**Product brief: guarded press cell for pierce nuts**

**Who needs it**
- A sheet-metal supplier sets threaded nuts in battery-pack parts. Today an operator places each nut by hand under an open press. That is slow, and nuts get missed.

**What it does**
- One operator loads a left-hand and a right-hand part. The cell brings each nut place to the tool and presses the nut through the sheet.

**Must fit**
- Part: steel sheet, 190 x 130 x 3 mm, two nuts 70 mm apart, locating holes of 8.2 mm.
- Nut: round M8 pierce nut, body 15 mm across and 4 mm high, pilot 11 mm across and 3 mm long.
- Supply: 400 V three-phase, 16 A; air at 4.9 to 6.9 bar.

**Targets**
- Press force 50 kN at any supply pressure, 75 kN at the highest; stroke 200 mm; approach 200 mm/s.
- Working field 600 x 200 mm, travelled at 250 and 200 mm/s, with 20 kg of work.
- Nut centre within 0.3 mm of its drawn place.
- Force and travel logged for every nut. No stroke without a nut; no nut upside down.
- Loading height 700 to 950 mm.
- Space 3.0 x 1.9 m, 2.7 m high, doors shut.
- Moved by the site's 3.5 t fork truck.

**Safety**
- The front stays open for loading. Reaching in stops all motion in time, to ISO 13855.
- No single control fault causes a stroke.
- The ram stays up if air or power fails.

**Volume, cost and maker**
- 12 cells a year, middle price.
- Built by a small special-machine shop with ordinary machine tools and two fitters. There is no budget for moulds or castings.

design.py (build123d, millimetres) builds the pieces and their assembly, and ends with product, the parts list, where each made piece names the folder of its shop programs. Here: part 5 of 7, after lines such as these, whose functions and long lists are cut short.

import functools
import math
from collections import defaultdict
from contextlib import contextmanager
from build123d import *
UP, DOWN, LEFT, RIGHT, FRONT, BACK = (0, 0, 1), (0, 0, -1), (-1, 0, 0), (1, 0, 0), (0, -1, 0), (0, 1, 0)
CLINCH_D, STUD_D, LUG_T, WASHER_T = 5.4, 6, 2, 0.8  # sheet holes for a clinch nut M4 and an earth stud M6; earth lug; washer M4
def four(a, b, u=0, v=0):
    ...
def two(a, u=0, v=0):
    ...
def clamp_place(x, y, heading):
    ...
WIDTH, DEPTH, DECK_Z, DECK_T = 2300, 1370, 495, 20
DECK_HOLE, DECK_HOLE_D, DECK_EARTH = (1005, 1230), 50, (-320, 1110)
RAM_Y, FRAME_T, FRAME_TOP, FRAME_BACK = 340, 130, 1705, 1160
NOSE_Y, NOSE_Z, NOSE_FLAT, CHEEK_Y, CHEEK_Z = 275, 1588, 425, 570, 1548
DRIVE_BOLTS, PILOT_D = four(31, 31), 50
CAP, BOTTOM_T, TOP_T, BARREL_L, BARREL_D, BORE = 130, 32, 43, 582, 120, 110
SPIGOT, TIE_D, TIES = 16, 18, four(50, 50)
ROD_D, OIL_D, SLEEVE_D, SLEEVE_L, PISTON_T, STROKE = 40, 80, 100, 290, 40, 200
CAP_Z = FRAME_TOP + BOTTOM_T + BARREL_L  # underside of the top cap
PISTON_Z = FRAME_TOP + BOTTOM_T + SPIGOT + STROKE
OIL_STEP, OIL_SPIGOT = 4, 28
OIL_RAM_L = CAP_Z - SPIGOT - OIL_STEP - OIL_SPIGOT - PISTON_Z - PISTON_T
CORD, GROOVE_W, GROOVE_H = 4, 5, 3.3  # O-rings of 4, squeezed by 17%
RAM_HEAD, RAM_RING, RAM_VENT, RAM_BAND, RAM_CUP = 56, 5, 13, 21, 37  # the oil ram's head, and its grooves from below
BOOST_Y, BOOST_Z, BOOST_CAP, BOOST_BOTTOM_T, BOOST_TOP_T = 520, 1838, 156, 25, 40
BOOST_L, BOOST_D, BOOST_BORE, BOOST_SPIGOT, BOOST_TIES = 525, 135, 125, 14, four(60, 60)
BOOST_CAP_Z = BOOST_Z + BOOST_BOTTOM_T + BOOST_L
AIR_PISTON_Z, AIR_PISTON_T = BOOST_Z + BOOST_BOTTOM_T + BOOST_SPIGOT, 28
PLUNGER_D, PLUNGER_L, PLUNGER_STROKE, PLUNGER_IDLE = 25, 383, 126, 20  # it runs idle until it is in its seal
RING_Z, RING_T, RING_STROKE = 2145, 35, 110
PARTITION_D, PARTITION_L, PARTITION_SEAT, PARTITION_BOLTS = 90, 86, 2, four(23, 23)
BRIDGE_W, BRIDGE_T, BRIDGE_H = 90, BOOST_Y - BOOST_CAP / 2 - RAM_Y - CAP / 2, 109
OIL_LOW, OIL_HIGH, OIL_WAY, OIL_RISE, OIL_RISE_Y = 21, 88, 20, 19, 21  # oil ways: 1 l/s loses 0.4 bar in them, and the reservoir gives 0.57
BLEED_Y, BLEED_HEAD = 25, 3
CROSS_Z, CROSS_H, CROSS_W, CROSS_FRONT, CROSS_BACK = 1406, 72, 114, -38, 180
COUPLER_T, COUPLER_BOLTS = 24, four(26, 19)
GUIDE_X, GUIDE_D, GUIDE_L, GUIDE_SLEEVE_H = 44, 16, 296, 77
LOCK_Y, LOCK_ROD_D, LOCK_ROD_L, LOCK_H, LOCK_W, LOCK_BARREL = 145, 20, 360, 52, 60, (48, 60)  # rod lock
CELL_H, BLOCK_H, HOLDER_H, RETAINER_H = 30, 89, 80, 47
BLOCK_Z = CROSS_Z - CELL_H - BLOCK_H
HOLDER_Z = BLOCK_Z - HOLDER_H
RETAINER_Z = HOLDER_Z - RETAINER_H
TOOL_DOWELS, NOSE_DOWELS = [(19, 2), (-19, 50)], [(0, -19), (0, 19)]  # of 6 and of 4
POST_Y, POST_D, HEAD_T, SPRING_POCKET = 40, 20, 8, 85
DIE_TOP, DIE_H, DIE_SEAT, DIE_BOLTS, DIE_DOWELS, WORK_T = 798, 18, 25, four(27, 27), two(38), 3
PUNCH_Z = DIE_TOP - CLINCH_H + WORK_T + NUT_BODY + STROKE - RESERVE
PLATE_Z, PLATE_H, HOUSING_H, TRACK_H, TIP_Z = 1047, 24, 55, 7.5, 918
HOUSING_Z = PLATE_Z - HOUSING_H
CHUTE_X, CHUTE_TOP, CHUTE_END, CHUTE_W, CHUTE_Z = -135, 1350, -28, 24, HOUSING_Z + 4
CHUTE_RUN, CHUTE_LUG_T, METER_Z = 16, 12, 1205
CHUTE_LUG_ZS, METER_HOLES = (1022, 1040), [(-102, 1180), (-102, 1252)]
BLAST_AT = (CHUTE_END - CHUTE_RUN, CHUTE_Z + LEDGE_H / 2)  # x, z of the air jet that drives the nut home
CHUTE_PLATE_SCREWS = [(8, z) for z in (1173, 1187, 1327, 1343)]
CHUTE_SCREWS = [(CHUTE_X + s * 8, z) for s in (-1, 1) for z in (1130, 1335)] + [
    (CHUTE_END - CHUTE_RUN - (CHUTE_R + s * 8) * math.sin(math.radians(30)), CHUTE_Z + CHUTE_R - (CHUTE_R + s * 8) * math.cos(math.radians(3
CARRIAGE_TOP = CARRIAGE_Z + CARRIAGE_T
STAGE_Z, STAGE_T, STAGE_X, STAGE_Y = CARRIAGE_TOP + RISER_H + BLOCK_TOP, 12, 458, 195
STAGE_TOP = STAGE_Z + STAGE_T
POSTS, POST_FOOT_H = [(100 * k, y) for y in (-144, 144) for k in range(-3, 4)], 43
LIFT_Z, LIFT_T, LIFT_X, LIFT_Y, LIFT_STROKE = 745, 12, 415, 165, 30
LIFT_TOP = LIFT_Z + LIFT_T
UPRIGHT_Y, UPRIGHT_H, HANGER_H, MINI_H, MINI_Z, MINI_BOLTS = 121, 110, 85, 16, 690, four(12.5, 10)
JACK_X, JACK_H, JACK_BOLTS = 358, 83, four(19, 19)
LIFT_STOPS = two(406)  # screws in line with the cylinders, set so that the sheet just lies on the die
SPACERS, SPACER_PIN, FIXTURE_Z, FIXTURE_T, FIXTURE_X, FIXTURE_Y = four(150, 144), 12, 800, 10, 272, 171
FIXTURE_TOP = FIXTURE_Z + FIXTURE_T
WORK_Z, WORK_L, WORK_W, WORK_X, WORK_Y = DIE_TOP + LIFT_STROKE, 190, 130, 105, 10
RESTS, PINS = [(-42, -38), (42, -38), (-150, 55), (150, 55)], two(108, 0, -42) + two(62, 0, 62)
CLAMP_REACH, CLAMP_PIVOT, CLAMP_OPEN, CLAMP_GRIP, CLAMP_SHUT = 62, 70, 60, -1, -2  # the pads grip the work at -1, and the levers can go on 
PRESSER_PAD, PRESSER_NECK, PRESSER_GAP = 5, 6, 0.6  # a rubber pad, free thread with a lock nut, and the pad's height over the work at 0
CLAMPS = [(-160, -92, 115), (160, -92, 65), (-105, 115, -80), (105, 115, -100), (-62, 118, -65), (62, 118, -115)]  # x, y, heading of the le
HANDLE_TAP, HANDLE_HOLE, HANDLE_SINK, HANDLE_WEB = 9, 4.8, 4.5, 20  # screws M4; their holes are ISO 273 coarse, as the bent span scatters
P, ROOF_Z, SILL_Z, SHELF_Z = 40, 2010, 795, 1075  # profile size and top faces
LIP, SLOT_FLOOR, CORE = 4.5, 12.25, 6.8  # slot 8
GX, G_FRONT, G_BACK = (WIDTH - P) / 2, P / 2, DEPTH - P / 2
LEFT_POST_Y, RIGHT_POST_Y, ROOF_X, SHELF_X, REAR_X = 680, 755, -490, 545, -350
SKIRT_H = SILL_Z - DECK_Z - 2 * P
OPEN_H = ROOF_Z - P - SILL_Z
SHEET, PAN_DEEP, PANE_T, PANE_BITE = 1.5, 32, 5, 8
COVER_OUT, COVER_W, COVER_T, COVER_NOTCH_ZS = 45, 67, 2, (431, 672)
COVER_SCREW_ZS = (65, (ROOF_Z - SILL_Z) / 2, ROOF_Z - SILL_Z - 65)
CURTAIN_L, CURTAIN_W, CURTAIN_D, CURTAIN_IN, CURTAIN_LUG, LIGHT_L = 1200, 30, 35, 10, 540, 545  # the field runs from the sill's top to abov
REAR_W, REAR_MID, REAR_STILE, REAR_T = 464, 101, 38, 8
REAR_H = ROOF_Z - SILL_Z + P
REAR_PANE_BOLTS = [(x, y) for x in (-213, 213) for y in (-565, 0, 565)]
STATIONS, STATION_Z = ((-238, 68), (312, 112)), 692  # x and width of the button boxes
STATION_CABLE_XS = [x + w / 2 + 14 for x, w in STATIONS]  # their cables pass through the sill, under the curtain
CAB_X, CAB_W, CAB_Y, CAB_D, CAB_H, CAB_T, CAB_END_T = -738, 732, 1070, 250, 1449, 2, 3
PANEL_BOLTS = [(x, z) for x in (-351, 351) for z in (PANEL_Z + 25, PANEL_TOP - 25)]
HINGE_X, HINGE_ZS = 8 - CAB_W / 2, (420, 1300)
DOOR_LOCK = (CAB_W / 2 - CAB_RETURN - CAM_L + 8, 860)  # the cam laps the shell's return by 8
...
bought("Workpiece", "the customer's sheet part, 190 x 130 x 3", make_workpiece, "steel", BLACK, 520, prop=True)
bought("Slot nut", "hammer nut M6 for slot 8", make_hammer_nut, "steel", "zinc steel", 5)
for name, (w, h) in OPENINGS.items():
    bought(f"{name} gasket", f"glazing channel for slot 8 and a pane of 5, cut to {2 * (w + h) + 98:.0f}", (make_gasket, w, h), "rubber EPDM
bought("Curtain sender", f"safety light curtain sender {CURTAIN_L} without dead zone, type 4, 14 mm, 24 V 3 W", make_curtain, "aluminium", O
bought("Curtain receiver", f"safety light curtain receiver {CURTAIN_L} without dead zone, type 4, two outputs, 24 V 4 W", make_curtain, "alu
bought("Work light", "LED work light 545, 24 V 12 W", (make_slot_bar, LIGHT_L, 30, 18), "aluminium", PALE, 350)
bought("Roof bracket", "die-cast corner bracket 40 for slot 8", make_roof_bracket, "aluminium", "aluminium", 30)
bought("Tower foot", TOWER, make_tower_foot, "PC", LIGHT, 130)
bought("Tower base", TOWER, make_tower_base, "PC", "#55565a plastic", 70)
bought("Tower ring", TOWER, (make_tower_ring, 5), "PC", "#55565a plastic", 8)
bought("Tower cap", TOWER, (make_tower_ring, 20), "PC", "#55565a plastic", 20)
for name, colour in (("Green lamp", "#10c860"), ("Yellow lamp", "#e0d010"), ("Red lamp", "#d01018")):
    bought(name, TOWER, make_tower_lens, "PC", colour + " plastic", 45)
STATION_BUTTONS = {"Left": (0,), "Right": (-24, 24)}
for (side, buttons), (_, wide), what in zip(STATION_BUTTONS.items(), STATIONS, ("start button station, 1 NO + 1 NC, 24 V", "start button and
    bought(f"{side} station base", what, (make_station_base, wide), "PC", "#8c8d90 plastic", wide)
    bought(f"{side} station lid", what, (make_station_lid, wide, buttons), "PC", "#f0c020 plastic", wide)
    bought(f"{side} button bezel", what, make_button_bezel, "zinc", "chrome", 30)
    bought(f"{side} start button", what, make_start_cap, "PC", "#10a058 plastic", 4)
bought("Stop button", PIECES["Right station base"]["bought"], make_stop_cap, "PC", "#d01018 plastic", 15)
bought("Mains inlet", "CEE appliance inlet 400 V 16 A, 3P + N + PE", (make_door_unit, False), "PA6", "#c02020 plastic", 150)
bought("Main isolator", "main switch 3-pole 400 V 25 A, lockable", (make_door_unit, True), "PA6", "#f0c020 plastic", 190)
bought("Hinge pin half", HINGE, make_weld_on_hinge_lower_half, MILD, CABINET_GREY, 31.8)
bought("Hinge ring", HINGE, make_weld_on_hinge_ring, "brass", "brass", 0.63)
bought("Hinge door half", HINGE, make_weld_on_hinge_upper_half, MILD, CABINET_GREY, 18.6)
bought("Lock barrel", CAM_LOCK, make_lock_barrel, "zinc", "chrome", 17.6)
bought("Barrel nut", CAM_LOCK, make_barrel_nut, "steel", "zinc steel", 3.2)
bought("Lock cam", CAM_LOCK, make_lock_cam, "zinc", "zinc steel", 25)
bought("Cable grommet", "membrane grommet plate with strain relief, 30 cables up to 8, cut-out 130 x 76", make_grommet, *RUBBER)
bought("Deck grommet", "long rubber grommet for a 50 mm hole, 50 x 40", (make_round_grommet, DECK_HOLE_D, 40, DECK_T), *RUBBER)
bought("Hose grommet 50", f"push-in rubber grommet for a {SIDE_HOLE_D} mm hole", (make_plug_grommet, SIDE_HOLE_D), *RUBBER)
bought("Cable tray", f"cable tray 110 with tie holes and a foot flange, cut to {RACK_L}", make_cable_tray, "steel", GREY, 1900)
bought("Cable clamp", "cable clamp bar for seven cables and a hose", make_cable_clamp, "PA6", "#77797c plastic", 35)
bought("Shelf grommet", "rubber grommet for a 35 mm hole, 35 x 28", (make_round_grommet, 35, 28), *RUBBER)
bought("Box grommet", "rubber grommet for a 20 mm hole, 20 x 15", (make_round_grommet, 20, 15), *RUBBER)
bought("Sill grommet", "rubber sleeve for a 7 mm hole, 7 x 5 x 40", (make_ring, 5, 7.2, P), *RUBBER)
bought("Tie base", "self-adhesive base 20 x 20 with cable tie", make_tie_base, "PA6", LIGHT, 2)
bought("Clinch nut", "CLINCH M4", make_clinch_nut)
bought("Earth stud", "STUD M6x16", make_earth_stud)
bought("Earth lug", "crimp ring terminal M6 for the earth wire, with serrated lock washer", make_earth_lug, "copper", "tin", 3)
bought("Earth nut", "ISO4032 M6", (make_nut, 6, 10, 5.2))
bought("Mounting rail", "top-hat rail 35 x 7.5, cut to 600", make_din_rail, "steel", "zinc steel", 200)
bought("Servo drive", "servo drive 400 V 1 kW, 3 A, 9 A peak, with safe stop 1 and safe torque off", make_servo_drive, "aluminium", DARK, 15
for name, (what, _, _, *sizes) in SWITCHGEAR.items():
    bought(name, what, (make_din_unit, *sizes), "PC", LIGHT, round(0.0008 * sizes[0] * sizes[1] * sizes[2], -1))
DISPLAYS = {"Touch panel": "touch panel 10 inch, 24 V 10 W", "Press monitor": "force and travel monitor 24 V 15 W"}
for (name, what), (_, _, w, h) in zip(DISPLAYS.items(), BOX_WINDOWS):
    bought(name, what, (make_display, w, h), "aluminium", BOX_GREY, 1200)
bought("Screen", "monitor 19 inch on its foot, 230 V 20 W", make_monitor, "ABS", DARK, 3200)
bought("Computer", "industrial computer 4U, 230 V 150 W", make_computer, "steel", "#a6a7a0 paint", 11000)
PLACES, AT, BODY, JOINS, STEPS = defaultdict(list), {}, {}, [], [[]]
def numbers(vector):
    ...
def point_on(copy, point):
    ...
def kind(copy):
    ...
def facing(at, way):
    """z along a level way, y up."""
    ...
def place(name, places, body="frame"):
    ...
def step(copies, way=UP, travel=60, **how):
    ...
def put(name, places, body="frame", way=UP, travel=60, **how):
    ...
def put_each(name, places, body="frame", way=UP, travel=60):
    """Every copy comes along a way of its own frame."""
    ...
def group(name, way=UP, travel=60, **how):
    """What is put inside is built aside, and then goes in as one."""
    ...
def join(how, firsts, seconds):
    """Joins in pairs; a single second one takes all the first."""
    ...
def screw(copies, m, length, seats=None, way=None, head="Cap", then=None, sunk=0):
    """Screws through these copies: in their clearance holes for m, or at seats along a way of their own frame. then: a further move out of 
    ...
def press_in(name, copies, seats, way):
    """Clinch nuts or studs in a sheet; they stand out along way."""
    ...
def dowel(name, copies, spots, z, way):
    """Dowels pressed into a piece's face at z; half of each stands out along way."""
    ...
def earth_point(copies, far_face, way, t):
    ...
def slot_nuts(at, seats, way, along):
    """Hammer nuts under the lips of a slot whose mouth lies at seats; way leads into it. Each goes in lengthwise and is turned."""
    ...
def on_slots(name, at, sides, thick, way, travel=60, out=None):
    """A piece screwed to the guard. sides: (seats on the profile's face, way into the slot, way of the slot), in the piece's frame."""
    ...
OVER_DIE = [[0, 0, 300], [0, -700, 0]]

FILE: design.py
def build_lift():
    def about_ram(spots, z):
        return [Pos(x, RAM_Y + y, z) for x, y in spots]

    def at_ends(x, z):
        return [facing((s * x, RAM_Y + y, z), (s, 0, 0)) for s, y in four(1, UPRIGHT_Y)]

    table = "cross table"
    with group("cross table", path=OVER_DIE):
        plate = put("Cross plate", Pos(0, RAM_Y, STAGE_Z), table)
        put("Spring post", about_ram(POSTS, STAGE_TOP), table)
        screw(plate, 8, 25, on_z(POSTS, 0), UP)
        uprights = put("Guide upright", at_ends(LIFT_X + MINI_H, STAGE_TOP), table)
        screw(plate, 6, 25, on_z(UPRIGHT_BOLTS, 0), UP)
        put_each("Lift block", at_ends(LIFT_X, MINI_Z), table, DOWN, 20)
        screw(uprights, 3, 12)
        put("Switch dog", about_ram(DOGS, STAGE_Z), table, DOWN)
        screw(plate, 6, 20, on_z(DOGS, STAGE_T), DOWN)
    screw(plate, 5, 12)
    screw(put("Drive link", Pos(0, RAM_Y, STAGE_TOP), table), 6, 16)
    step(place("Y carrier fixed end", spot((Y_CHAIN_X, Y_CHAIN_Y, CARRIAGE_TOP + CHAIN_T / 2), LEFT, FRONT), "carriage")
         + place("Y carrier moving end", spot((Y_CHAIN_X, Y_CHAIN_Y, TABLE_BRACKET_Z - CHAIN_T / 2), RIGHT, FRONT), table))
    screw(["Carriage plate-1"], 4, 20, on_z(Y_CHAIN_BOLTS, 0), UP)
    bracket = put("Table bracket", Pos(0, RAM_Y, 0), table)
    screw(bracket, 6, 14, on_z(TABLE_BRACKET_BOLTS, STAGE_TOP + TABLE_BRACKET_T), DOWN, "Button")
    screw(bracket, 4, 8, on_z(Y_CHAIN_BOLTS, TABLE_BRACKET_Z + TABLE_BRACKET_T, 0, -RAM_Y), DOWN, "Button")
    screw(put("Table valves", Pos(TABLE_VALVES_X, RAM_Y, TABLE_BRACKET_Z + TABLE_BRACKET_T), table), 4, 10)
    for k, stop in enumerate(LIFT_STOPS, 1):
        with group(f"lift stop {k}"):
            put("Lift stop", about_ram([stop], LIFT_Z - LIFT_STROKE), table)
            put("Stop nut", about_ram([stop], STAGE_TOP), table, DOWN, 30)
    jacks = place("Lift cylinder", about_ram(two(JACK_X), STAGE_TOP), table)
    step(jacks + place("Lift rod", about_ram(two(JACK_X), STAGE_TOP), "fixture"))
    screw(jacks, 5, 80)
    put("Lift fitting", [AT[j] * spot((0, 27, z), BACK) for j in jacks for z in (10, JACK_H - 9)], table, BACK, 20)
    put("Lift spring", about_ram(POSTS, STAGE_TOP + POST_FOOT_H), table, travel=100)
    with group("lift frame", UP, 150):
        frame = put("Lift frame", Pos(0, RAM_Y, LIFT_Z), "fixture")
        put("Guide hanger", at_ends(LIFT_X, LIFT_Z), "fixture", DOWN)
        screw(frame, 6, 16)
        screw(put_each("Lift rail", at_ends(LIFT_X, LIFT_Z - HANGER_H / 2), "fixture", UP, 20), 3, 12)
    screw(put("Post cap", about_ram(POSTS, LIFT_TOP), table), 6, 12, [(0, 0, 3)], DOWN)
    screw(frame, 8, 20, on_z(two(JACK_X), LIFT_T), DOWN)
    join("press", put("Fixture dowel", about_ram(SPACER_DOWELS, LIFT_Z + 2), "fixture"), frame)
    put("Fixture spacer", [Location((x, RAM_Y + y, LIFT_TOP), (0, 0, 180 * (x < 0))) for x, y in SPACERS], "fixture")
    with group("fixture"):
        fixture = put("Fixture plate", Pos(0, RAM_Y, FIXTURE_Z), "fixture")
        rests = put("Work rest", about_ram(RESTS, FIXTURE_TOP), "fixture")
        put("Locating pin", about_ram(PINS, FIXTURE_TOP), "fixture")
        put("Handle", spot((-FIXTURE_X, RAM_Y + LEFT_HANDLE_Y, FIXTURE_Z + FIXTURE_T / 2), LEFT), "fixture", LEFT, 20)
        screw(fixture, 4, 25, [(HANDLE_WEB - FIXTURE_X, y, FIXTURE_T / 2) for y in LEFT_HANDLE_YS], LEFT, then=[0, 0, 30])
        put("Handle", Location((HANDLE_X, RAM_Y + RIGHT_HANDLE_Y, FIXTURE_TOP), (0, 0, 90)), "fixture", UP, 20)
        screw(fixture, 4, 12, [(HANDLE_X, y, 0) for y in RIGHT_HANDLE_YS], UP, sunk=HANDLE_SINK)
        work = put("Workpiece", [Location((-WORK_X, RAM_Y + WORK_Y, WORK_Z + WORK_T), (0, 180, 0)), Pos(WORK_X, RAM_Y + WORK_Y, WORK_Z)], "fixture")
        join("rests", work * 2, rests)
        for k, clamp in enumerate(CLAMPS, 1):
            at = Pos(0, RAM_Y, FIXTURE_TOP) * clamp_place(*clamp)
            with group(f"clamp {k}"):
                step(place("Clamp body", at, "fixture") + place("Clamp lever", at, f"lever {k}"))
                with group(f"presser {k}", DOWN, 20):
                    tip = at * Pos(CLAMP_REACH, 0, LEVER_Z)
                    put("Presser", tip, f"lever {k}")
                    put("Presser nut", tip * Pos(0, 0, -3), f"lever {k}", UP, 20)
                    put("Presser pad", at * spot((CLAMP_REACH, 0, REST_H + WORK_T + PRESSER_GAP + PRESSER_PAD), DOWN), f"lever {k}", DOWN, 20)
        screw(fixture, 5, 12)
    screw(fixture, 8, 65)


# ---------------------------------------------------------------- drive and head
def seal(name, at, z, body="frame", way=UP):
    return put(name, at * Pos(0, 0, z + (GROOVE_W / 2 if name.startswith("O-ring") else 0)), body, way, 70)


def wear_band(bore, at, z, body):
    put(f"Wear band {bore}", at * Pos(0, 0, z), body, in_place="wound")


def build_intensifier():
    """Each piston goes in from its own end, so that no seal passes the barrel's vent."""
    foot, head, piston, ring = (Pos(0, BOOST_Y, z) for z in (BOOST_Z, BOOST_CAP_Z, AIR_PISTON_Z, RING_Z))
    put("Intensifier barrel", foot * Pos(0, 0, BOOST_BOTTOM_T))
    with group("plunger", DOWN, BOOST_L):
        put("Air piston", piston, "plunger")
        seal("O-ring 118", piston, 3, "plunger", DOWN)
        wear_band(BOOST_BORE, piston, 13, "plunger")
        put("Plunger", piston * Pos(0, 0, AIR_PISTON_T + 8), "plunger")
    with group("intensifier foot", DOWN):
        bottom = put("Intensifier foot", foot)
        seal("O-ring 118", foot, BOOST_BOTTOM_T + 4)
    put("Return spring", piston * Pos(0, 0, AIR_PISTON_T), "plunger", travel=BOOST_L)
    with group("reservoir piston", UP, 280):
        put("Reservoir piston", ring, "reservoir")
        seal("O-ring 118", ring, 24, "reservoir")
        seal("Plunger seal", ring, 22, "reservoir")
        wear_band(BOOST_BORE, ring, 7, "reservoir")
    with group("intensifier head", UP, BOOST_L + 20):
        cap = put("Intensifier head", head)
        seal("O-ring 118", head, -9, way=DOWN)
        with group("partition", DOWN):
            at = head * Pos(0, 0, PARTITION_SEAT - BOOST_SPIGOT - PARTITION_L)
            partition = put("Partition", at)
            seal("Plunger seal", at, 9, way=DOWN)
            put("O-ring 34", at * Pos(0, 0, PARTITION_L - 1.15))
        screw(partition, 8, 90)
        put("Intensifier tie rod", [head * spot((x, y, 0), DOWN) for x, y in BOOST_TIES], way=DOWN)
    screw(bottom, 12, 35)
    put("Air fitting", foot * spot((BOOST_CAP / 2, 0, BOOST_BOTTOM_T / 2), RIGHT, DOWN), way=RIGHT)
    put("Fill valve", AT[cap[0]] * spot((BOOST_CAP / 2, 0, FILL_Z), RIGHT), way=RIGHT)
    put("Oil gauge", AT[cap[0]] * spot((0, BOOST_CAP / 2, FILL_Z), BACK), way=BACK)


def build_drive():
    foot, top, piston = (Pos(0, RAM_Y, z) for z in (FRAME_TOP, CAP_Z, PISTON_Z))
    with group("drive", UP, 260):
        cap = put("Rod cap", foot)
        join("press", put("Rod bush", foot * Pos(0, 0, BOTTOM_T + SPIGOT - BUSH_L)), cap)
        seal("Rod seal", foot, 4, way=DOWN)
        seal("Rod wiper", foot, -11, way=DOWN)
        seal("O-ring 103", foot, BOTTOM_T + 5)
        with group("piston and ram", UP, 300):
            put("Piston rod", piston * Pos(0, 0, -ROD_L), "ram")
            with group("piston", UP, 90):
                put("Work piston", piston, "ram")
                put("O-ring 32", piston * Pos(0, 0, 19.25), "ram")
                seal("O-ring 103", piston, 26, "ram")
                wear_band(BORE, piston, 8, "ram")
            ram = piston * Pos(0, 0, PISTON_T)
            head = ram * Pos(0, 0, OIL_RAM_L - RAM_HEAD)
            put("O-ring 32", ram * Pos(0, 0, 1.25), "ram")
            put("Oil ram", ram, "ram")
            seal("O-ring 73", head, RAM_RING, "ram")
            seal("Ram seal", head, RAM_CUP, "ram")
            wear_band(OIL_D, head, RAM_BAND, "ram")
        put("Work tie rod", [foot * Pos(x, y, BOTTOM_T) for x, y in TIES])
        put("Work barrel", foot * Pos(0, 0, BOTTOM_T), travel=BARREL_L + 20)
        with group("oil cap", UP, SLEEVE_L + 40):
            oil_cap = put("Oil cap", top)
            seal("O-ring 103", top, -10, way=DOWN)
            seal("O-ring 73", top, 4 - SPIGOT - OIL_STEP - OIL_SPIGOT, way=DOWN)
            sleeve = put("Oil sleeve", top * Pos(0, 0, -SPIGOT - OIL_STEP), way=DOWN)
            for way in SLEEVE_SCREW_WAYS:
                screw(sleeve, 6, 10, [ahead((0, 0, -SLEEVE_SCREW_Z), way, SLEEVE_GROOVE_D / 2 + 10)], flip(way), "Set")
        screw(oil_cap, 12, 50)
        put("Air fitting", [foot * spot((CAP / 2, 0, BOTTOM_T / 2), RIGHT, BACK), top * spot((CAP / 2, 0, TOP_T / 2), RIGHT, BACK)], way=RIGHT)
        face = top * Pos(0, CAP / 2, 0)
        with group("bridge", BACK):
            bridge = put("Bridge", face)
            put_each("O-ring 23", [face * spot((0, 0.75, OIL_LOW), FRONT), face * spot((0, BRIDGE_T - 0.75, OIL_HIGH), BACK)], travel=10)
            for name, at, way in (("Oil plug", (0, 3, OIL_HIGH), FRONT), ("Riser plug", (0, OIL_RISE_Y, 0), DOWN), ("Bleed valve", (0, BLEED_Y, BRIDGE_H), UP)):
                put_each(name, face * spot(at, way), travel=20)
        screw(bridge, 10, 40, way=FRONT)
        with group("intensifier", BACK):
            build_intensifier()
        screw(bridge, 10, 40, way=BACK)
    screw(["C-frame-1"], 16, 140, on_z(DRIVE_BOLTS, NOSE_Z, 0, RAM_Y), UP)

def build_head():
    def at(z, x=0, y=0):
        return Pos(x, RAM_Y + y, z)

    top = CROSS_Z + CROSS_H
    coupler = put("Rod coupler", at(top), "ram", DOWN)
    with group("crosshead", DOWN, 120):
        crosshead = put("Crosshead", at(CROSS_Z), "ram")
        sleeves = put("Guide sleeve", [at(top, x) for x in (-GUIDE_X, GUIDE_X)], "ram")
        join("press", sleeves, crosshead)
        join("press", put("Guide bush", [AT[s] * Pos(0, 0, GUIDE_SLEEVE_H - GUIDE_BUSH_L) for s in sleeves], "ram"), sleeves)
        screw(put("Rod lock", at(top), "ram", travel=80), 8, 55)
        bracket = put("Carrier bracket", at(top), "ram", LEFT)
        screw(bracket, 5, 12, on_x(LOCK_SIDE_BOLTS, -CROSS_W / 2 - BRACKET_T), RIGHT)
        screw(put("Transducer magnet", at(CROSS_Z + MAGNET_AT[1], MAGNET_AT[0], CROSS_BACK), "ram", BACK), 4, 16)
        put("Load cell", at(CROSS_Z - CELL_H), "ram", DOWN)
        ram_block = put("Ram block", at(BLOCK_Z), "ram", DOWN)
        join("press", put("Ram dowel", at(CROSS_Z - CELL_H - 12, 0, RAM_PIN_Y), "ram", travel=130), crosshead)
        screw(ram_block, 16, 110)
        dowel("Tool dowel", ram_block, TOOL_DOWELS, 0, DOWN)
    for k, aside in enumerate((-20, 20)):
        screw(coupler, 8, 30, on_z(COUPLER_BOLTS[k::2], COUPLER_T), DOWN, sunk=8.5, then=[0, aside, 0])
    put("Guide rod", [at(NOSE_Z, x) for x in (-GUIDE_X, GUIDE_X)], way=DOWN, travel=GUIDE_L + 70)
    put("Lock rod", at(LOCK_SEAT, 0, LOCK_Y), way=DOWN, travel=240)
    screw(put("Transducer", Pos(MAGNET_AT[0], CHEEK_Y, sum(z for _, z in SCALE_SCREWS) / 2), way=RIGHT), 5, 16)
    holder = put("Punch holder", at(HOLDER_Z), "ram", DOWN)
    screw(holder, 8, 80)
    put("Nose spring", at(HOLDER_Z + HEAD_T, 0, POST_Y), "ram", DOWN, 170)
    with group("punch and nose", DOWN):
        retainer = put("Punch retainer", at(RETAINER_Z), "ram")
        dowel("Tool dowel", retainer, TOOL_DOWELS, RETAINER_H, UP)
        put("Punch", at(PUNCH_Z), "ram", travel=210)
        put("Nose post", at(PLATE_Z + PLATE_H, 0, POST_Y), "nose", travel=160)
        with group("finger housing", DOWN, 80):
            housing = put("Finger housing", at(HOUSING_Z), "nose")
            dowel("Nose dowel", housing, NOSE_DOWELS, HOUSING_H, UP)
            dowel("Nose dowel", housing, NOSE_DOWELS, 0, DOWN)
            plate = put("Nose plate", at(PLATE_Z), "nose")
            screw(plate, 4, 30)
            put("Nut stop", at(HOUSING_Z), "nose", DOWN)
            put("Nut sensor", at(HOUSING_Z + TRACK_H / 2, STOP_X + 0.5) * spot((0, 0, 0), RIGHT), "nose", RIGHT)
            track = at(HOUSING_Z + TRACK_H / 2)
            put("Nut finger", [track * Rot(turn, 0, 0) for turn in (0, 180)], "nose", DOWN)
            put_each("Finger screw", [track * spot(ahead((LEAF_SCREW_X, 0, 0), way, FINGER_Y + LEAF_T), way) for way in (FRONT, BACK)], "nose", travel=25)
            screw(put("Nose tube", at(HOUSING_Z), "nose", DOWN), 4, 16)
        screw(plate, 8, 20)
    screw(retainer, 8, 50)
    chute = put("Chute", at(0), "nose", LEFT)
    screw(chute, 6, 20, [(CHUTE_END - CHUTE_LUG_T, 0, z) for z in CHUTE_LUG_ZS], RIGHT, then=[0, -40, 0])
    screw(put("Chute cover", at(0), "nose", FRONT), 3, 8, on_y(CHUTE_SCREWS, -10), BACK, "Button")
    screw(put("Chute plate", at(0), "nose", LEFT), 3, 8, on_x(CHUTE_PLATE_SCREWS, CHUTE_X - CHUTE_W / 2 - 2), RIGHT, "Button")
    screw(put("Escapement", at(0), "nose", FRONT), 5, 20)
    put("Blast nozzle", at(0) * spot(*on_y([BLAST_AT], 12), BACK), "nose", BACK, 20)

    half = FRAME_T / 2
    step(place("Ram carrier fixed end", spot((CHAIN_X, CHAIN_Y + CHAIN_R, CHAIN_FIXED_Z), RIGHT, UP))
         + place("Ram carrier moving end", spot((CHAIN_X, CHAIN_Y - CHAIN_R, CHAIN_END_Z), LEFT, UP), "ram"), LEFT)
    tray = put("Carrier tray", Pos(0, 0, 0), way=BACK)
    screw(tray, 5, 12, on_x(TRAY_SCREWS, -half - 2), RIGHT)
    reach = CHAIN_R + CHAIN_T / 2
    screw(tray, 4, 6, on_y(two(10, CHAIN_X, CHAIN_FIXED_Z + 12), CHAIN_Y + reach + 2), FRONT, "Button")
    screw(bracket, 4, 8, on_y(two(10, CHAIN_X, 12), CHAIN_Y - reach - BRACKET_T - RAM_Y), BACK, "Button")
    for name, holes, length in (("Valve terminal", VALVE_SCREWS, 35), ("Sequence valve", SEQUENCE_SCREWS, 20)):
        screw(put(name, facing((-half, *(sum(v) / 2 for v in zip(*holes))), LEFT), way=LEFT), 5, length)
    ledge = Pos(half, SHELF_SCREWS[0][0] + 18, SHELF_SCREWS[0][1] + 28)
    screw(put("Regulator shelf", ledge, way=RIGHT), 6, 16, on_x(two(18, 0, -28), 5), LEFT)
    screw(put("Regulator", ledge * Pos(*(sum(v) / 2 for v in zip(*REGULATOR_BOLTS)), 0)), 5, 10)
    safety = put("Safety valve", facing((half, *SAFETY_AT), RIGHT), way=RIGHT)
    screw(safety, 6, 50)
    put_each("Relief valve", AT[safety[0]] * spot((60, 0, 25), RIGHT), travel=20)
    screw(put("Approach throttle", facing((half, *THROTTLE_AT), RIGHT), way=RIGHT), 5, 30)
    join("press", put("Hose grommet 50", spot((half, *HOSE_WAY), RIGHT), way=RIGHT, travel=20), ["C-frame-1"])
    screw(put("Cable clamp", [Pos(half, 0, z) for z in CLEAT_ZS], way=RIGHT), 5, 25)


# ---------------------------------------------------------------- cabinet and guard
CABINET_AT = Pos(CAB_X, CAB_Y + CAB_D / 2, DECK_Z + CAB_END_T)
GEAR_AT = Pos(CAB_X, CAB_Y + CAB_T + GEAR_D, GEAR_Z)
HINGES_AT = [CABINET_AT * spot((HINGE_X, CAB_D / 2, z), BACK, LEFT) for z in HINGE_ZS]


def build_cabinet():
    with group("cabinet", UP, ROOF_Z - DECK_Z + P):
        floor = put("Cabinet floor", CABINET_AT * Pos(0, 0, -CAB_END_T))
        earth_point(floor, (*FLOOR_STUD, 0), UP, CAB_END_T)
        shell = put("Cabinet shell", CABINET_AT)
        press_in("Clinch nut", shell, on_y(PANEL_BOLTS, CAB_D / 2 - CAB_T), FRONT)
        inside = put("Cabinet recess", CABINET_AT * facing((CAB_T + 20 - CAB_W / 2, *CAB_RECESS[:2]), LEFT), way=RIGHT)
        with group("gear plate", BACK, 260):
            inside += put("Gear plate", GEAR_AT)
            press_in("Clinch nut", inside[1:], on_y(GEAR_NUTS, -2), FRONT)
        join("weld", floor + inside + put("Cabinet roof", CABINET_AT * Pos(0, 0, CAB_H)), shell)
        join("glue", put("Tie base", CABINET_AT * facing((CAB_T - CAB_W / 2, *WALL_TIE), RIGHT), path=[[60, 0, 0], [0, 120, 0]]), shell)
        rails = put("Mounting rail", [GEAR_AT * Pos(0, 0, z) for z in DIN_ZS], way=BACK, travel=250)
        screw(rails, 4, 6, head="Button")
        for name, (_, rail, x, *_) in SWITCHGEAR.items():
            join("snap", put(name, AT[rails[rail]] * Pos(x, 0, 0), way=BACK, travel=250), [rails[rail]])
        screw(put("Servo drive", [GEAR_AT * Pos(x, 0, DRIVE_Z) for x in DRIVE_XS], way=BACK, travel=250), 4, 8)
    screw(floor, 8, 20, on_z(CAB_FEET, CAB_END_T), DOWN, then=[0, 0, 40])
    put("Cable grommet", CABINET_AT * facing((CAB_W / 2 - CAB_T, *CAB_EXIT[:2]), RIGHT), way=RIGHT)
    at = CABINET_AT * Pos(0, CAB_D / 2, 0)
    with group("cabinet panel", BACK):
        fixed = put("Cabinet panel", at)
        press_in("Clinch nut", fixed, on_y(PANEL_NUTS, 0), FRONT)
        earth_point(fixed, *on_y([PANEL_STUD], SHEET), FRONT, SHEET)
    screw(fixed, 4, 6, on_y(PANEL_BOLTS, SHEET), FRONT, "Button")
    for name, (x, z) in PANEL_UNITS.items():
        screw(put(name, at * facing((x, SHEET, z), BACK), way=BACK, travel=80), 4, 8, head="Button")
    with group("cabinet door", path=[[-9, 0, 0], [0, 80, 0]]):
        door = put("Cabinet door", at, "door")
        earth_point(door, *on_y([DOOR_STUD], SHEET), FRONT, SHEET)
        join("glue", put("Tie base", at * facing(*on_y([DOOR_TIE], 0), FRONT), "door", FRONT, 20), door)
        lock = at * spot(*on_y([DOOR_LOCK], SHEET), BACK, RIGHT)
        put("Lock barrel", lock, "door", BACK, 30)
        put("Barrel nut", lock, "door", FRONT, 30)
        put("Lock cam", lock, "door lock", FRONT, 30)
    for at in HINGES_AT:  # tacked with the door in its place, so that they lie in one line
        pin, _, half = step(place("Hinge pin half", at) + place("Hinge ring", at) + place("Hinge door half", at, "door"), BACK)
        join("weld", [pin, half], shell + door)
    screw(put("Earth lug", Pos(*DECK_EARTH, DECK_Z)), 6, 12, [(0, 0, LUG_T)], DOWN, "Button")


def along_x(x, y, top):
    return spot((x + P / 2, y, top - P / 2), RIGHT, BACK)


def along_y(x, y, top, across=LEFT):
    return spot((x, y + P / 2, top - P / 2), BACK, across)


def bar(name, at, ends=(0, 1), way=UP, travel=None):
    """A profile with its end screws, whose heads slide along the slots of its neighbours."""
    length = shape(name).bounding_box().size.Z
    with group(f"{name.lower()} {len(PLACES[name]) + 1}", way, travel or ROOF_Z + P - at.position.Z):
        copy = put(name, at)
        for end in ends:
            screw(copy, 8, 20, [(0, 0, length + LIP if end else -LIP)], DOWN if end else UP, "Button")
    return copy


def glaze(name, at, way=UP, travel=OPEN_H + P):
    with group(f"{name.lower()} pane", way, travel):
        put(f"{name} pane", at)
        put(f"{name} gasket", at, in_place="wound")  # the strip is pushed on round the pane's edge


def panel(name, at):
    size = shape(name).bounding_box().size
    return on_slots(name, at, [([(x, way[1] * size.Y / 2, P / 2) for x in panel_screws(round(size.X + 1))], way, RIGHT) for way in (FRONT, BACK)], SHEET, DOWN, out=UP)


def build_guard():
    foot, rear_xs = DECK_Z + P, (-GX, REAR_X, SHELF_X)
    put("Corner post", [Pos(x, y, DECK_Z) for x in (-GX, GX) for y in (G_FRONT, G_BACK)])
    put("Rear post", [Pos(x, G_BACK, DECK_Z) for x in rear_xs[1:]])
    feet = [c for x in (-GX, GX) for c in bar("Side foot rail", along_y(x, G_FRONT, foot))]
    for name, x in zip(("left", "middle", "right"), rear_xs):
        feet += bar(f"Rear {name} foot rail", along_x(x, G_BACK, foot))
    with group("front wall", UP, ROOF_Z - DECK_Z + P):
        feet += bar("Front foot rail", along_x(-GX, G_FRONT, foot), travel=60)
        bar("Front sill", along_x(-GX, G_FRONT, SILL_Z), travel=60)
        bar("Skirt post", Pos(0, G_FRONT, foot), way=RIGHT, travel=GX + P)
        glaze("Skirt", facing((-GX / 2, G_FRONT, foot + SKIRT_H / 2), FRONT), LEFT, GX + P)
    for rail in feet:
        screw([rail], 8, 45)
    bar("Rear sill", along_x(REAR_X, G_BACK, SILL_Z))
    for name, top in (("Lower bay", SILL_Z), ("Upper bay", SHELF_Z)):
        bar("Short rail", along_x(SHELF_X, G_BACK, top))
        glaze(name, facing(((SHELF_X + GX) / 2, G_BACK, top + OPENINGS[name][1] / 2), FRONT), travel=ROOF_Z + P - top)
    with group("left wall", UP, OPEN_H + 3 * P):
        bar("Left sill", along_y(-GX, G_FRONT, SILL_Z), travel=60)
        bar("Side post", Pos(-GX, LEFT_POST_Y, SILL_Z), (0,), BACK, DEPTH - LEFT_POST_Y)
    with group("right wall", UP, OPEN_H + 3 * P):
        sill = bar("Right rail", along_y(GX, G_FRONT, SILL_Z, UP), travel=60)
        bar("Side post", Pos(GX, RIGHT_POST_Y, SILL_Z), (0,), BACK, DEPTH - RIGHT_POST_Y)
        bar("Short rail", along_x(SHELF_X, RIGHT_POST_Y, SILL_Z), (0,), LEFT, 60)
        screw(sill, 8, 45)
        bar("Short rail", along_x(SHELF_X, RIGHT_POST_Y, SHELF_Z))
        put("Shelf post", Pos(SHELF_X, RIGHT_POST_Y, SILL_Z - P), travel=SHELF_Z - SILL_Z + 2 * P)
        for x, top in ((SHELF_X, SILL_Z), (SHELF_X, SHELF_Z), (GX, SHELF_Z)):
            bar("Shelf side rail", along_y(x, RIGHT_POST_Y, top))
    for name, x, front in (("Left", -GX, G_FRONT), ("Left rear", -GX, LEFT_POST_Y), ("Right", GX, G_FRONT)):
        glaze(name, facing((x, front + (P + OPENINGS[name][0]) / 2, SILL_Z + OPEN_H / 2), RIGHT))
    panel("Side skirt", facing((-WIDTH / 2, DEPTH / 2, foot + SKIRT_H / 2), RIGHT))


def build_roof():
    with group("roof", UP, 460):
        bar("Left rafter", along_y(ROOF_X, G_FRONT, ROOF_Z))
        bar("Middle purlin", along_x(ROOF_X, LEFT_POST_Y, ROOF_Z), way=FRONT, travel=LEFT_POST_Y)
        roof = bar("Right rafter", along_y(SHELF_X, G_FRONT, ROOF_Z), way=BACK, travel=LEFT_POST_Y)
        bar("Left purlin", along_x(-GX, LEFT_POST_Y, ROOF_Z), way=FRONT, travel=LEFT_POST_Y)
        roof += bar("Left roof rail", along_y(-GX, G_FRONT, ROOF_Z), way=BACK, travel=LEFT_POST_Y)
        bar("Short rail", along_x(SHELF_X, RIGHT_POST_Y, ROOF_Z), way=FRONT, travel=RIGHT_POST_Y)
        roof += bar("Right rail", along_y(GX, G_FRONT, ROOF_Z), way=BACK, travel=RIGHT_POST_Y)
        bar("Front roof rail", along_x(-GX, G_FRONT, ROOF_Z), way=LEFT, travel=WIDTH)
        roof += bar("Rear roof rail", along_x(-GX, G_BACK, ROOF_Z), way=LEFT, travel=WIDTH)
    screw(roof, 8, 45)


def build_covers():
    skirt, side, middle, bay = DECK_Z + P + SKIRT_H / 2, WIDTH / 2, (SHELF_X + GX) / 2, (RIGHT_POST_Y + G_BACK) / 2
    panel("Side skirt", facing((side, DEPTH / 2, skirt), LEFT))
    panel("Front skirt", facing((GX / 2, 0, skirt), BACK))
    panel("Rear middle skirt", facing(((REAR_X + SHELF_X) / 2, DEPTH, skirt), FRONT))
    panel("Rear right skirt", facing((middle, DEPTH, skirt), FRONT))
    panel("Lower side panel", facing((side, bay, (SILL_Z + SHELF_Z - P) / 2), LEFT))
    panel("Upper side panel", facing((side, bay, (SHELF_Z + ROOF_Z - P) / 2), LEFT))
    for top in (SILL_Z, SHELF_Z):
        shelf = panel("Shelf", spot((middle, bay, top), DOWN))
        earth_point(shelf, (*SHELF_STUD, 0), UP, SHEET)
        put("Shelf grommet", AT[shelf[0]] * Pos(*SHELF_HOLES[0], 0), travel=20)
    join("rests", put("Computer", Pos(875, 1035, SILL_Z), path=[[0, 0, 5], [0, -560, 0]]) + put("Screen", Pos(826, 1016, SHELF_Z)), ["Shelf-1", "Shelf-2"])
    for x in (-REAR_W / 2, REAR_W / 2):
        at = facing((REAR_MID + x, DEPTH, ROOF_Z - REAR_H / 2), BACK)
        on_slots("Rear frame", at, [(on_z(REAR_BOLTS, 0), DOWN, RIGHT)], REAR_T, UP)
        screw(put("Rear pane", at * Pos(0, 0, REAR_T), way=BACK), 4, 12, on_z(REAR_PANE_BOLTS, PANE_T), DOWN, "Button")

    for name, x, along in (("Curtain sender", -GX, UP), ("Curtain receiver", GX, DOWN)):
        on_slots(name, spot((x, 0, SILL_Z + CURTAIN_L / 2), FRONT, along), [(on_z(two(CURTAIN_LUG), 0), DOWN, RIGHT)], 3, UP)
    on_slots("Work light", spot((0, G_FRONT, ROOF_Z - P), DOWN), [(on_z(two(LIGHT_L / 2 + 14), 0), DOWN, RIGHT)], 3, UP)
    for at in (Pos(-side, 0, SILL_Z), Location((side, 0, ROOF_Z), (0, 180, 0))):
        on_slots("Curtain cover", at, [([(0, P / 2, z) for z in COVER_SCREW_ZS], RIGHT, UP)], COVER_T, LEFT, 90)
    on_slots("Roof bracket", spot((SHELF_X, RIGHT_POST_Y - P / 2, ROOF_Z - P), RIGHT, FRONT), [([(26, 0, 0)], FRONT, RIGHT), ([(0, 26, 0)], LEFT, BACK)], 3, UP)

    at = Pos(-GX, G_FRONT, ROOF_Z)
    slot_nuts(at, [(30, 0, 0)], DOWN, RIGHT)
    slot_nuts(at, [(0, 30, 0)], DOWN, BACK)
    tower, z = place("Tower foot", at), 90
    for name in ("Tower base", "Green lamp", "Tower ring", "Yellow lamp", "Tower ring", "Red lamp", "Tower cap"):
        tower += place(name, at * Pos(0, 0, z))
        z += round(shape(name).bounding_box().size.Z)
    screw(step(tower)[:1], 6, 12)

    join("press", put("Sill grommet", [spot((x, 0, SILL_Z - P / 2), BACK) for x in STATION_CABLE_XS], way=FRONT), ["Front sill-1"])
    for (name, buttons), (x, wide) in zip(STATION_BUTTONS.items(), STATIONS):
        at = Pos(x, 0, STATION_Z)
        bracket = on_slots(f"{name} station bracket", at, [(on_y(two(wide / 2 - 14, 0, SILL_Z - P / 2 - STATION_Z), 0), BACK, RIGHT)], BRACKET_T, FRONT)
        box = at * Pos(0, -STATION_OUT - STATION_D / 2, 0)
        tops = [box * Pos(u, 0, STATION_H + 32) for u in buttons]
        step(place(f"{name} station base", box) + place(f"{name} station lid", box * Pos(0, 0, STATION_H)) + place(f"{name} button bezel", tops)
             + place(f"{name} start button", tops[:1]) + place("Stop button", tops[1:]), FRONT, 90)
        screw(bracket, 4, 12, on_z(two(wide / 2 - 14, 0, -STATION_OUT - STATION_D / 2), -BRACKET_T), UP)

    for z in ARM_ZS:
        on_slots("Box arm", Pos(0, 0, z), [([(side, G_FRONT, dz) for dz in (-22, 22)], LEFT, UP)], ARM_T, RIGHT)
    with group("control box", tuple(BOX_ACROSS)):
        shell = put("Box shell", BOX_PLACE)
        inside = put("Box blank", BOX_PLACE * spot((0, 0, SHEET + BOX_SUNK), DOWN), way=tuple(BOX_INTO), travel=BOX_D)
        inside += put("Box recess", BOX_PLACE * spot((BOX_W / 2 - SHEET - 14, *BOX_SIDE[:2]), RIGHT), way=tuple(BOX_INTO), travel=BOX_D)
        inside += put("Box doubler", BOX_PLACE * spot((SHEET - BOX_W / 2, 0, 0), RIGHT, BACK), way=tuple(BOX_INTO), travel=BOX_D)
        join("weld", inside, shell)
        for name, (x, y, *_) in zip(DISPLAYS, BOX_WINDOWS):
            screw(put(name, BOX_PLACE * Pos(x, y, SHEET + BOX_SUNK), way=tuple(BOX_INTO), travel=BOX_D), 3, 6)
        put_each("Box grommet", BOX_PLACE * spot((-BOX_W / 2, *BOX_ENTRY), RIGHT), way=DOWN, travel=20)
    screw(shell, 5, 12, on_x(BOX_ARM_BOLTS, SHEET + DOUBLER_T - BOX_W / 2), LEFT, "Button")
    with group("control box lid", tuple(BOX_INTO), 90):
        lid = put("Box lid", BOX_PLACE * spot((0, 0, BOX_D), DOWN))
        for way in (FRONT, BACK):
            press_in("Clinch nut", lid, [(x, way[1] * (BOX_H / 2 - SHEET - BOX_LID_T), BOX_D - z) for x, z in BOX_LID_BOLTS], flip(way))
    for way in (FRONT, BACK):
        screw(shell, 4, 6, on_y(BOX_LID_BOLTS, way[1] * BOX_H / 2), flip(way), "Button")


# ---------------------------------------------------------------- axes
def slide(name, on, moves, at, axis, travel, **words):
    return {"name": name, "type": "slide", "on": on, "moves": moves, "at": list(at), "axis": list(axis), "range": list(travel), **words}


def hinge(name, on, moves, at, axis, **words):
    return {"name": name, "type": "hinge", "on": on, "moves": moves, "at": numbers(at), "axis": numbers(axis), **words}


def spring_ends(copy, low, high):
    return {"copy": copy, "from": [low, point_on(copy, (0, 0, 0))], "to": [high, point_on(copy, (0, 0, SPRINGS[kind(copy)][4]))]}


LANDING, POWER_STROKE = TIP_Z - DIE_TOP - WORK_T, 10


def press_at(ram):
    """The oil that the ram takes comes from the reservoir, and for the power stroke from the plunger."""
    power = max(0, ram - STROKE + POWER_STROKE)
    return {"ram": ram, "nose": max(0, ram - LANDING), "reservoir": round((ram - power) * OIL_D ** 2 / (BOOST_BORE ** 2 - PLUNGER_D ** 2), 1),
            "plunger": power and PLUNGER_IDLE + power * OIL_D ** 2 / PLUNGER_D ** 2}

def piece_list():
    def entry(name, words):
        threads = getattr(shape(name), "threads", [])
        standard = words.get("bought", "").startswith(("ISO", "ORING", "BEARING", "CLINCH", "STUD"))
        return dict(words, threads=threads) if threads and not standard else words
    return {name: entry(name, words) for name, words in PIECES.items()}
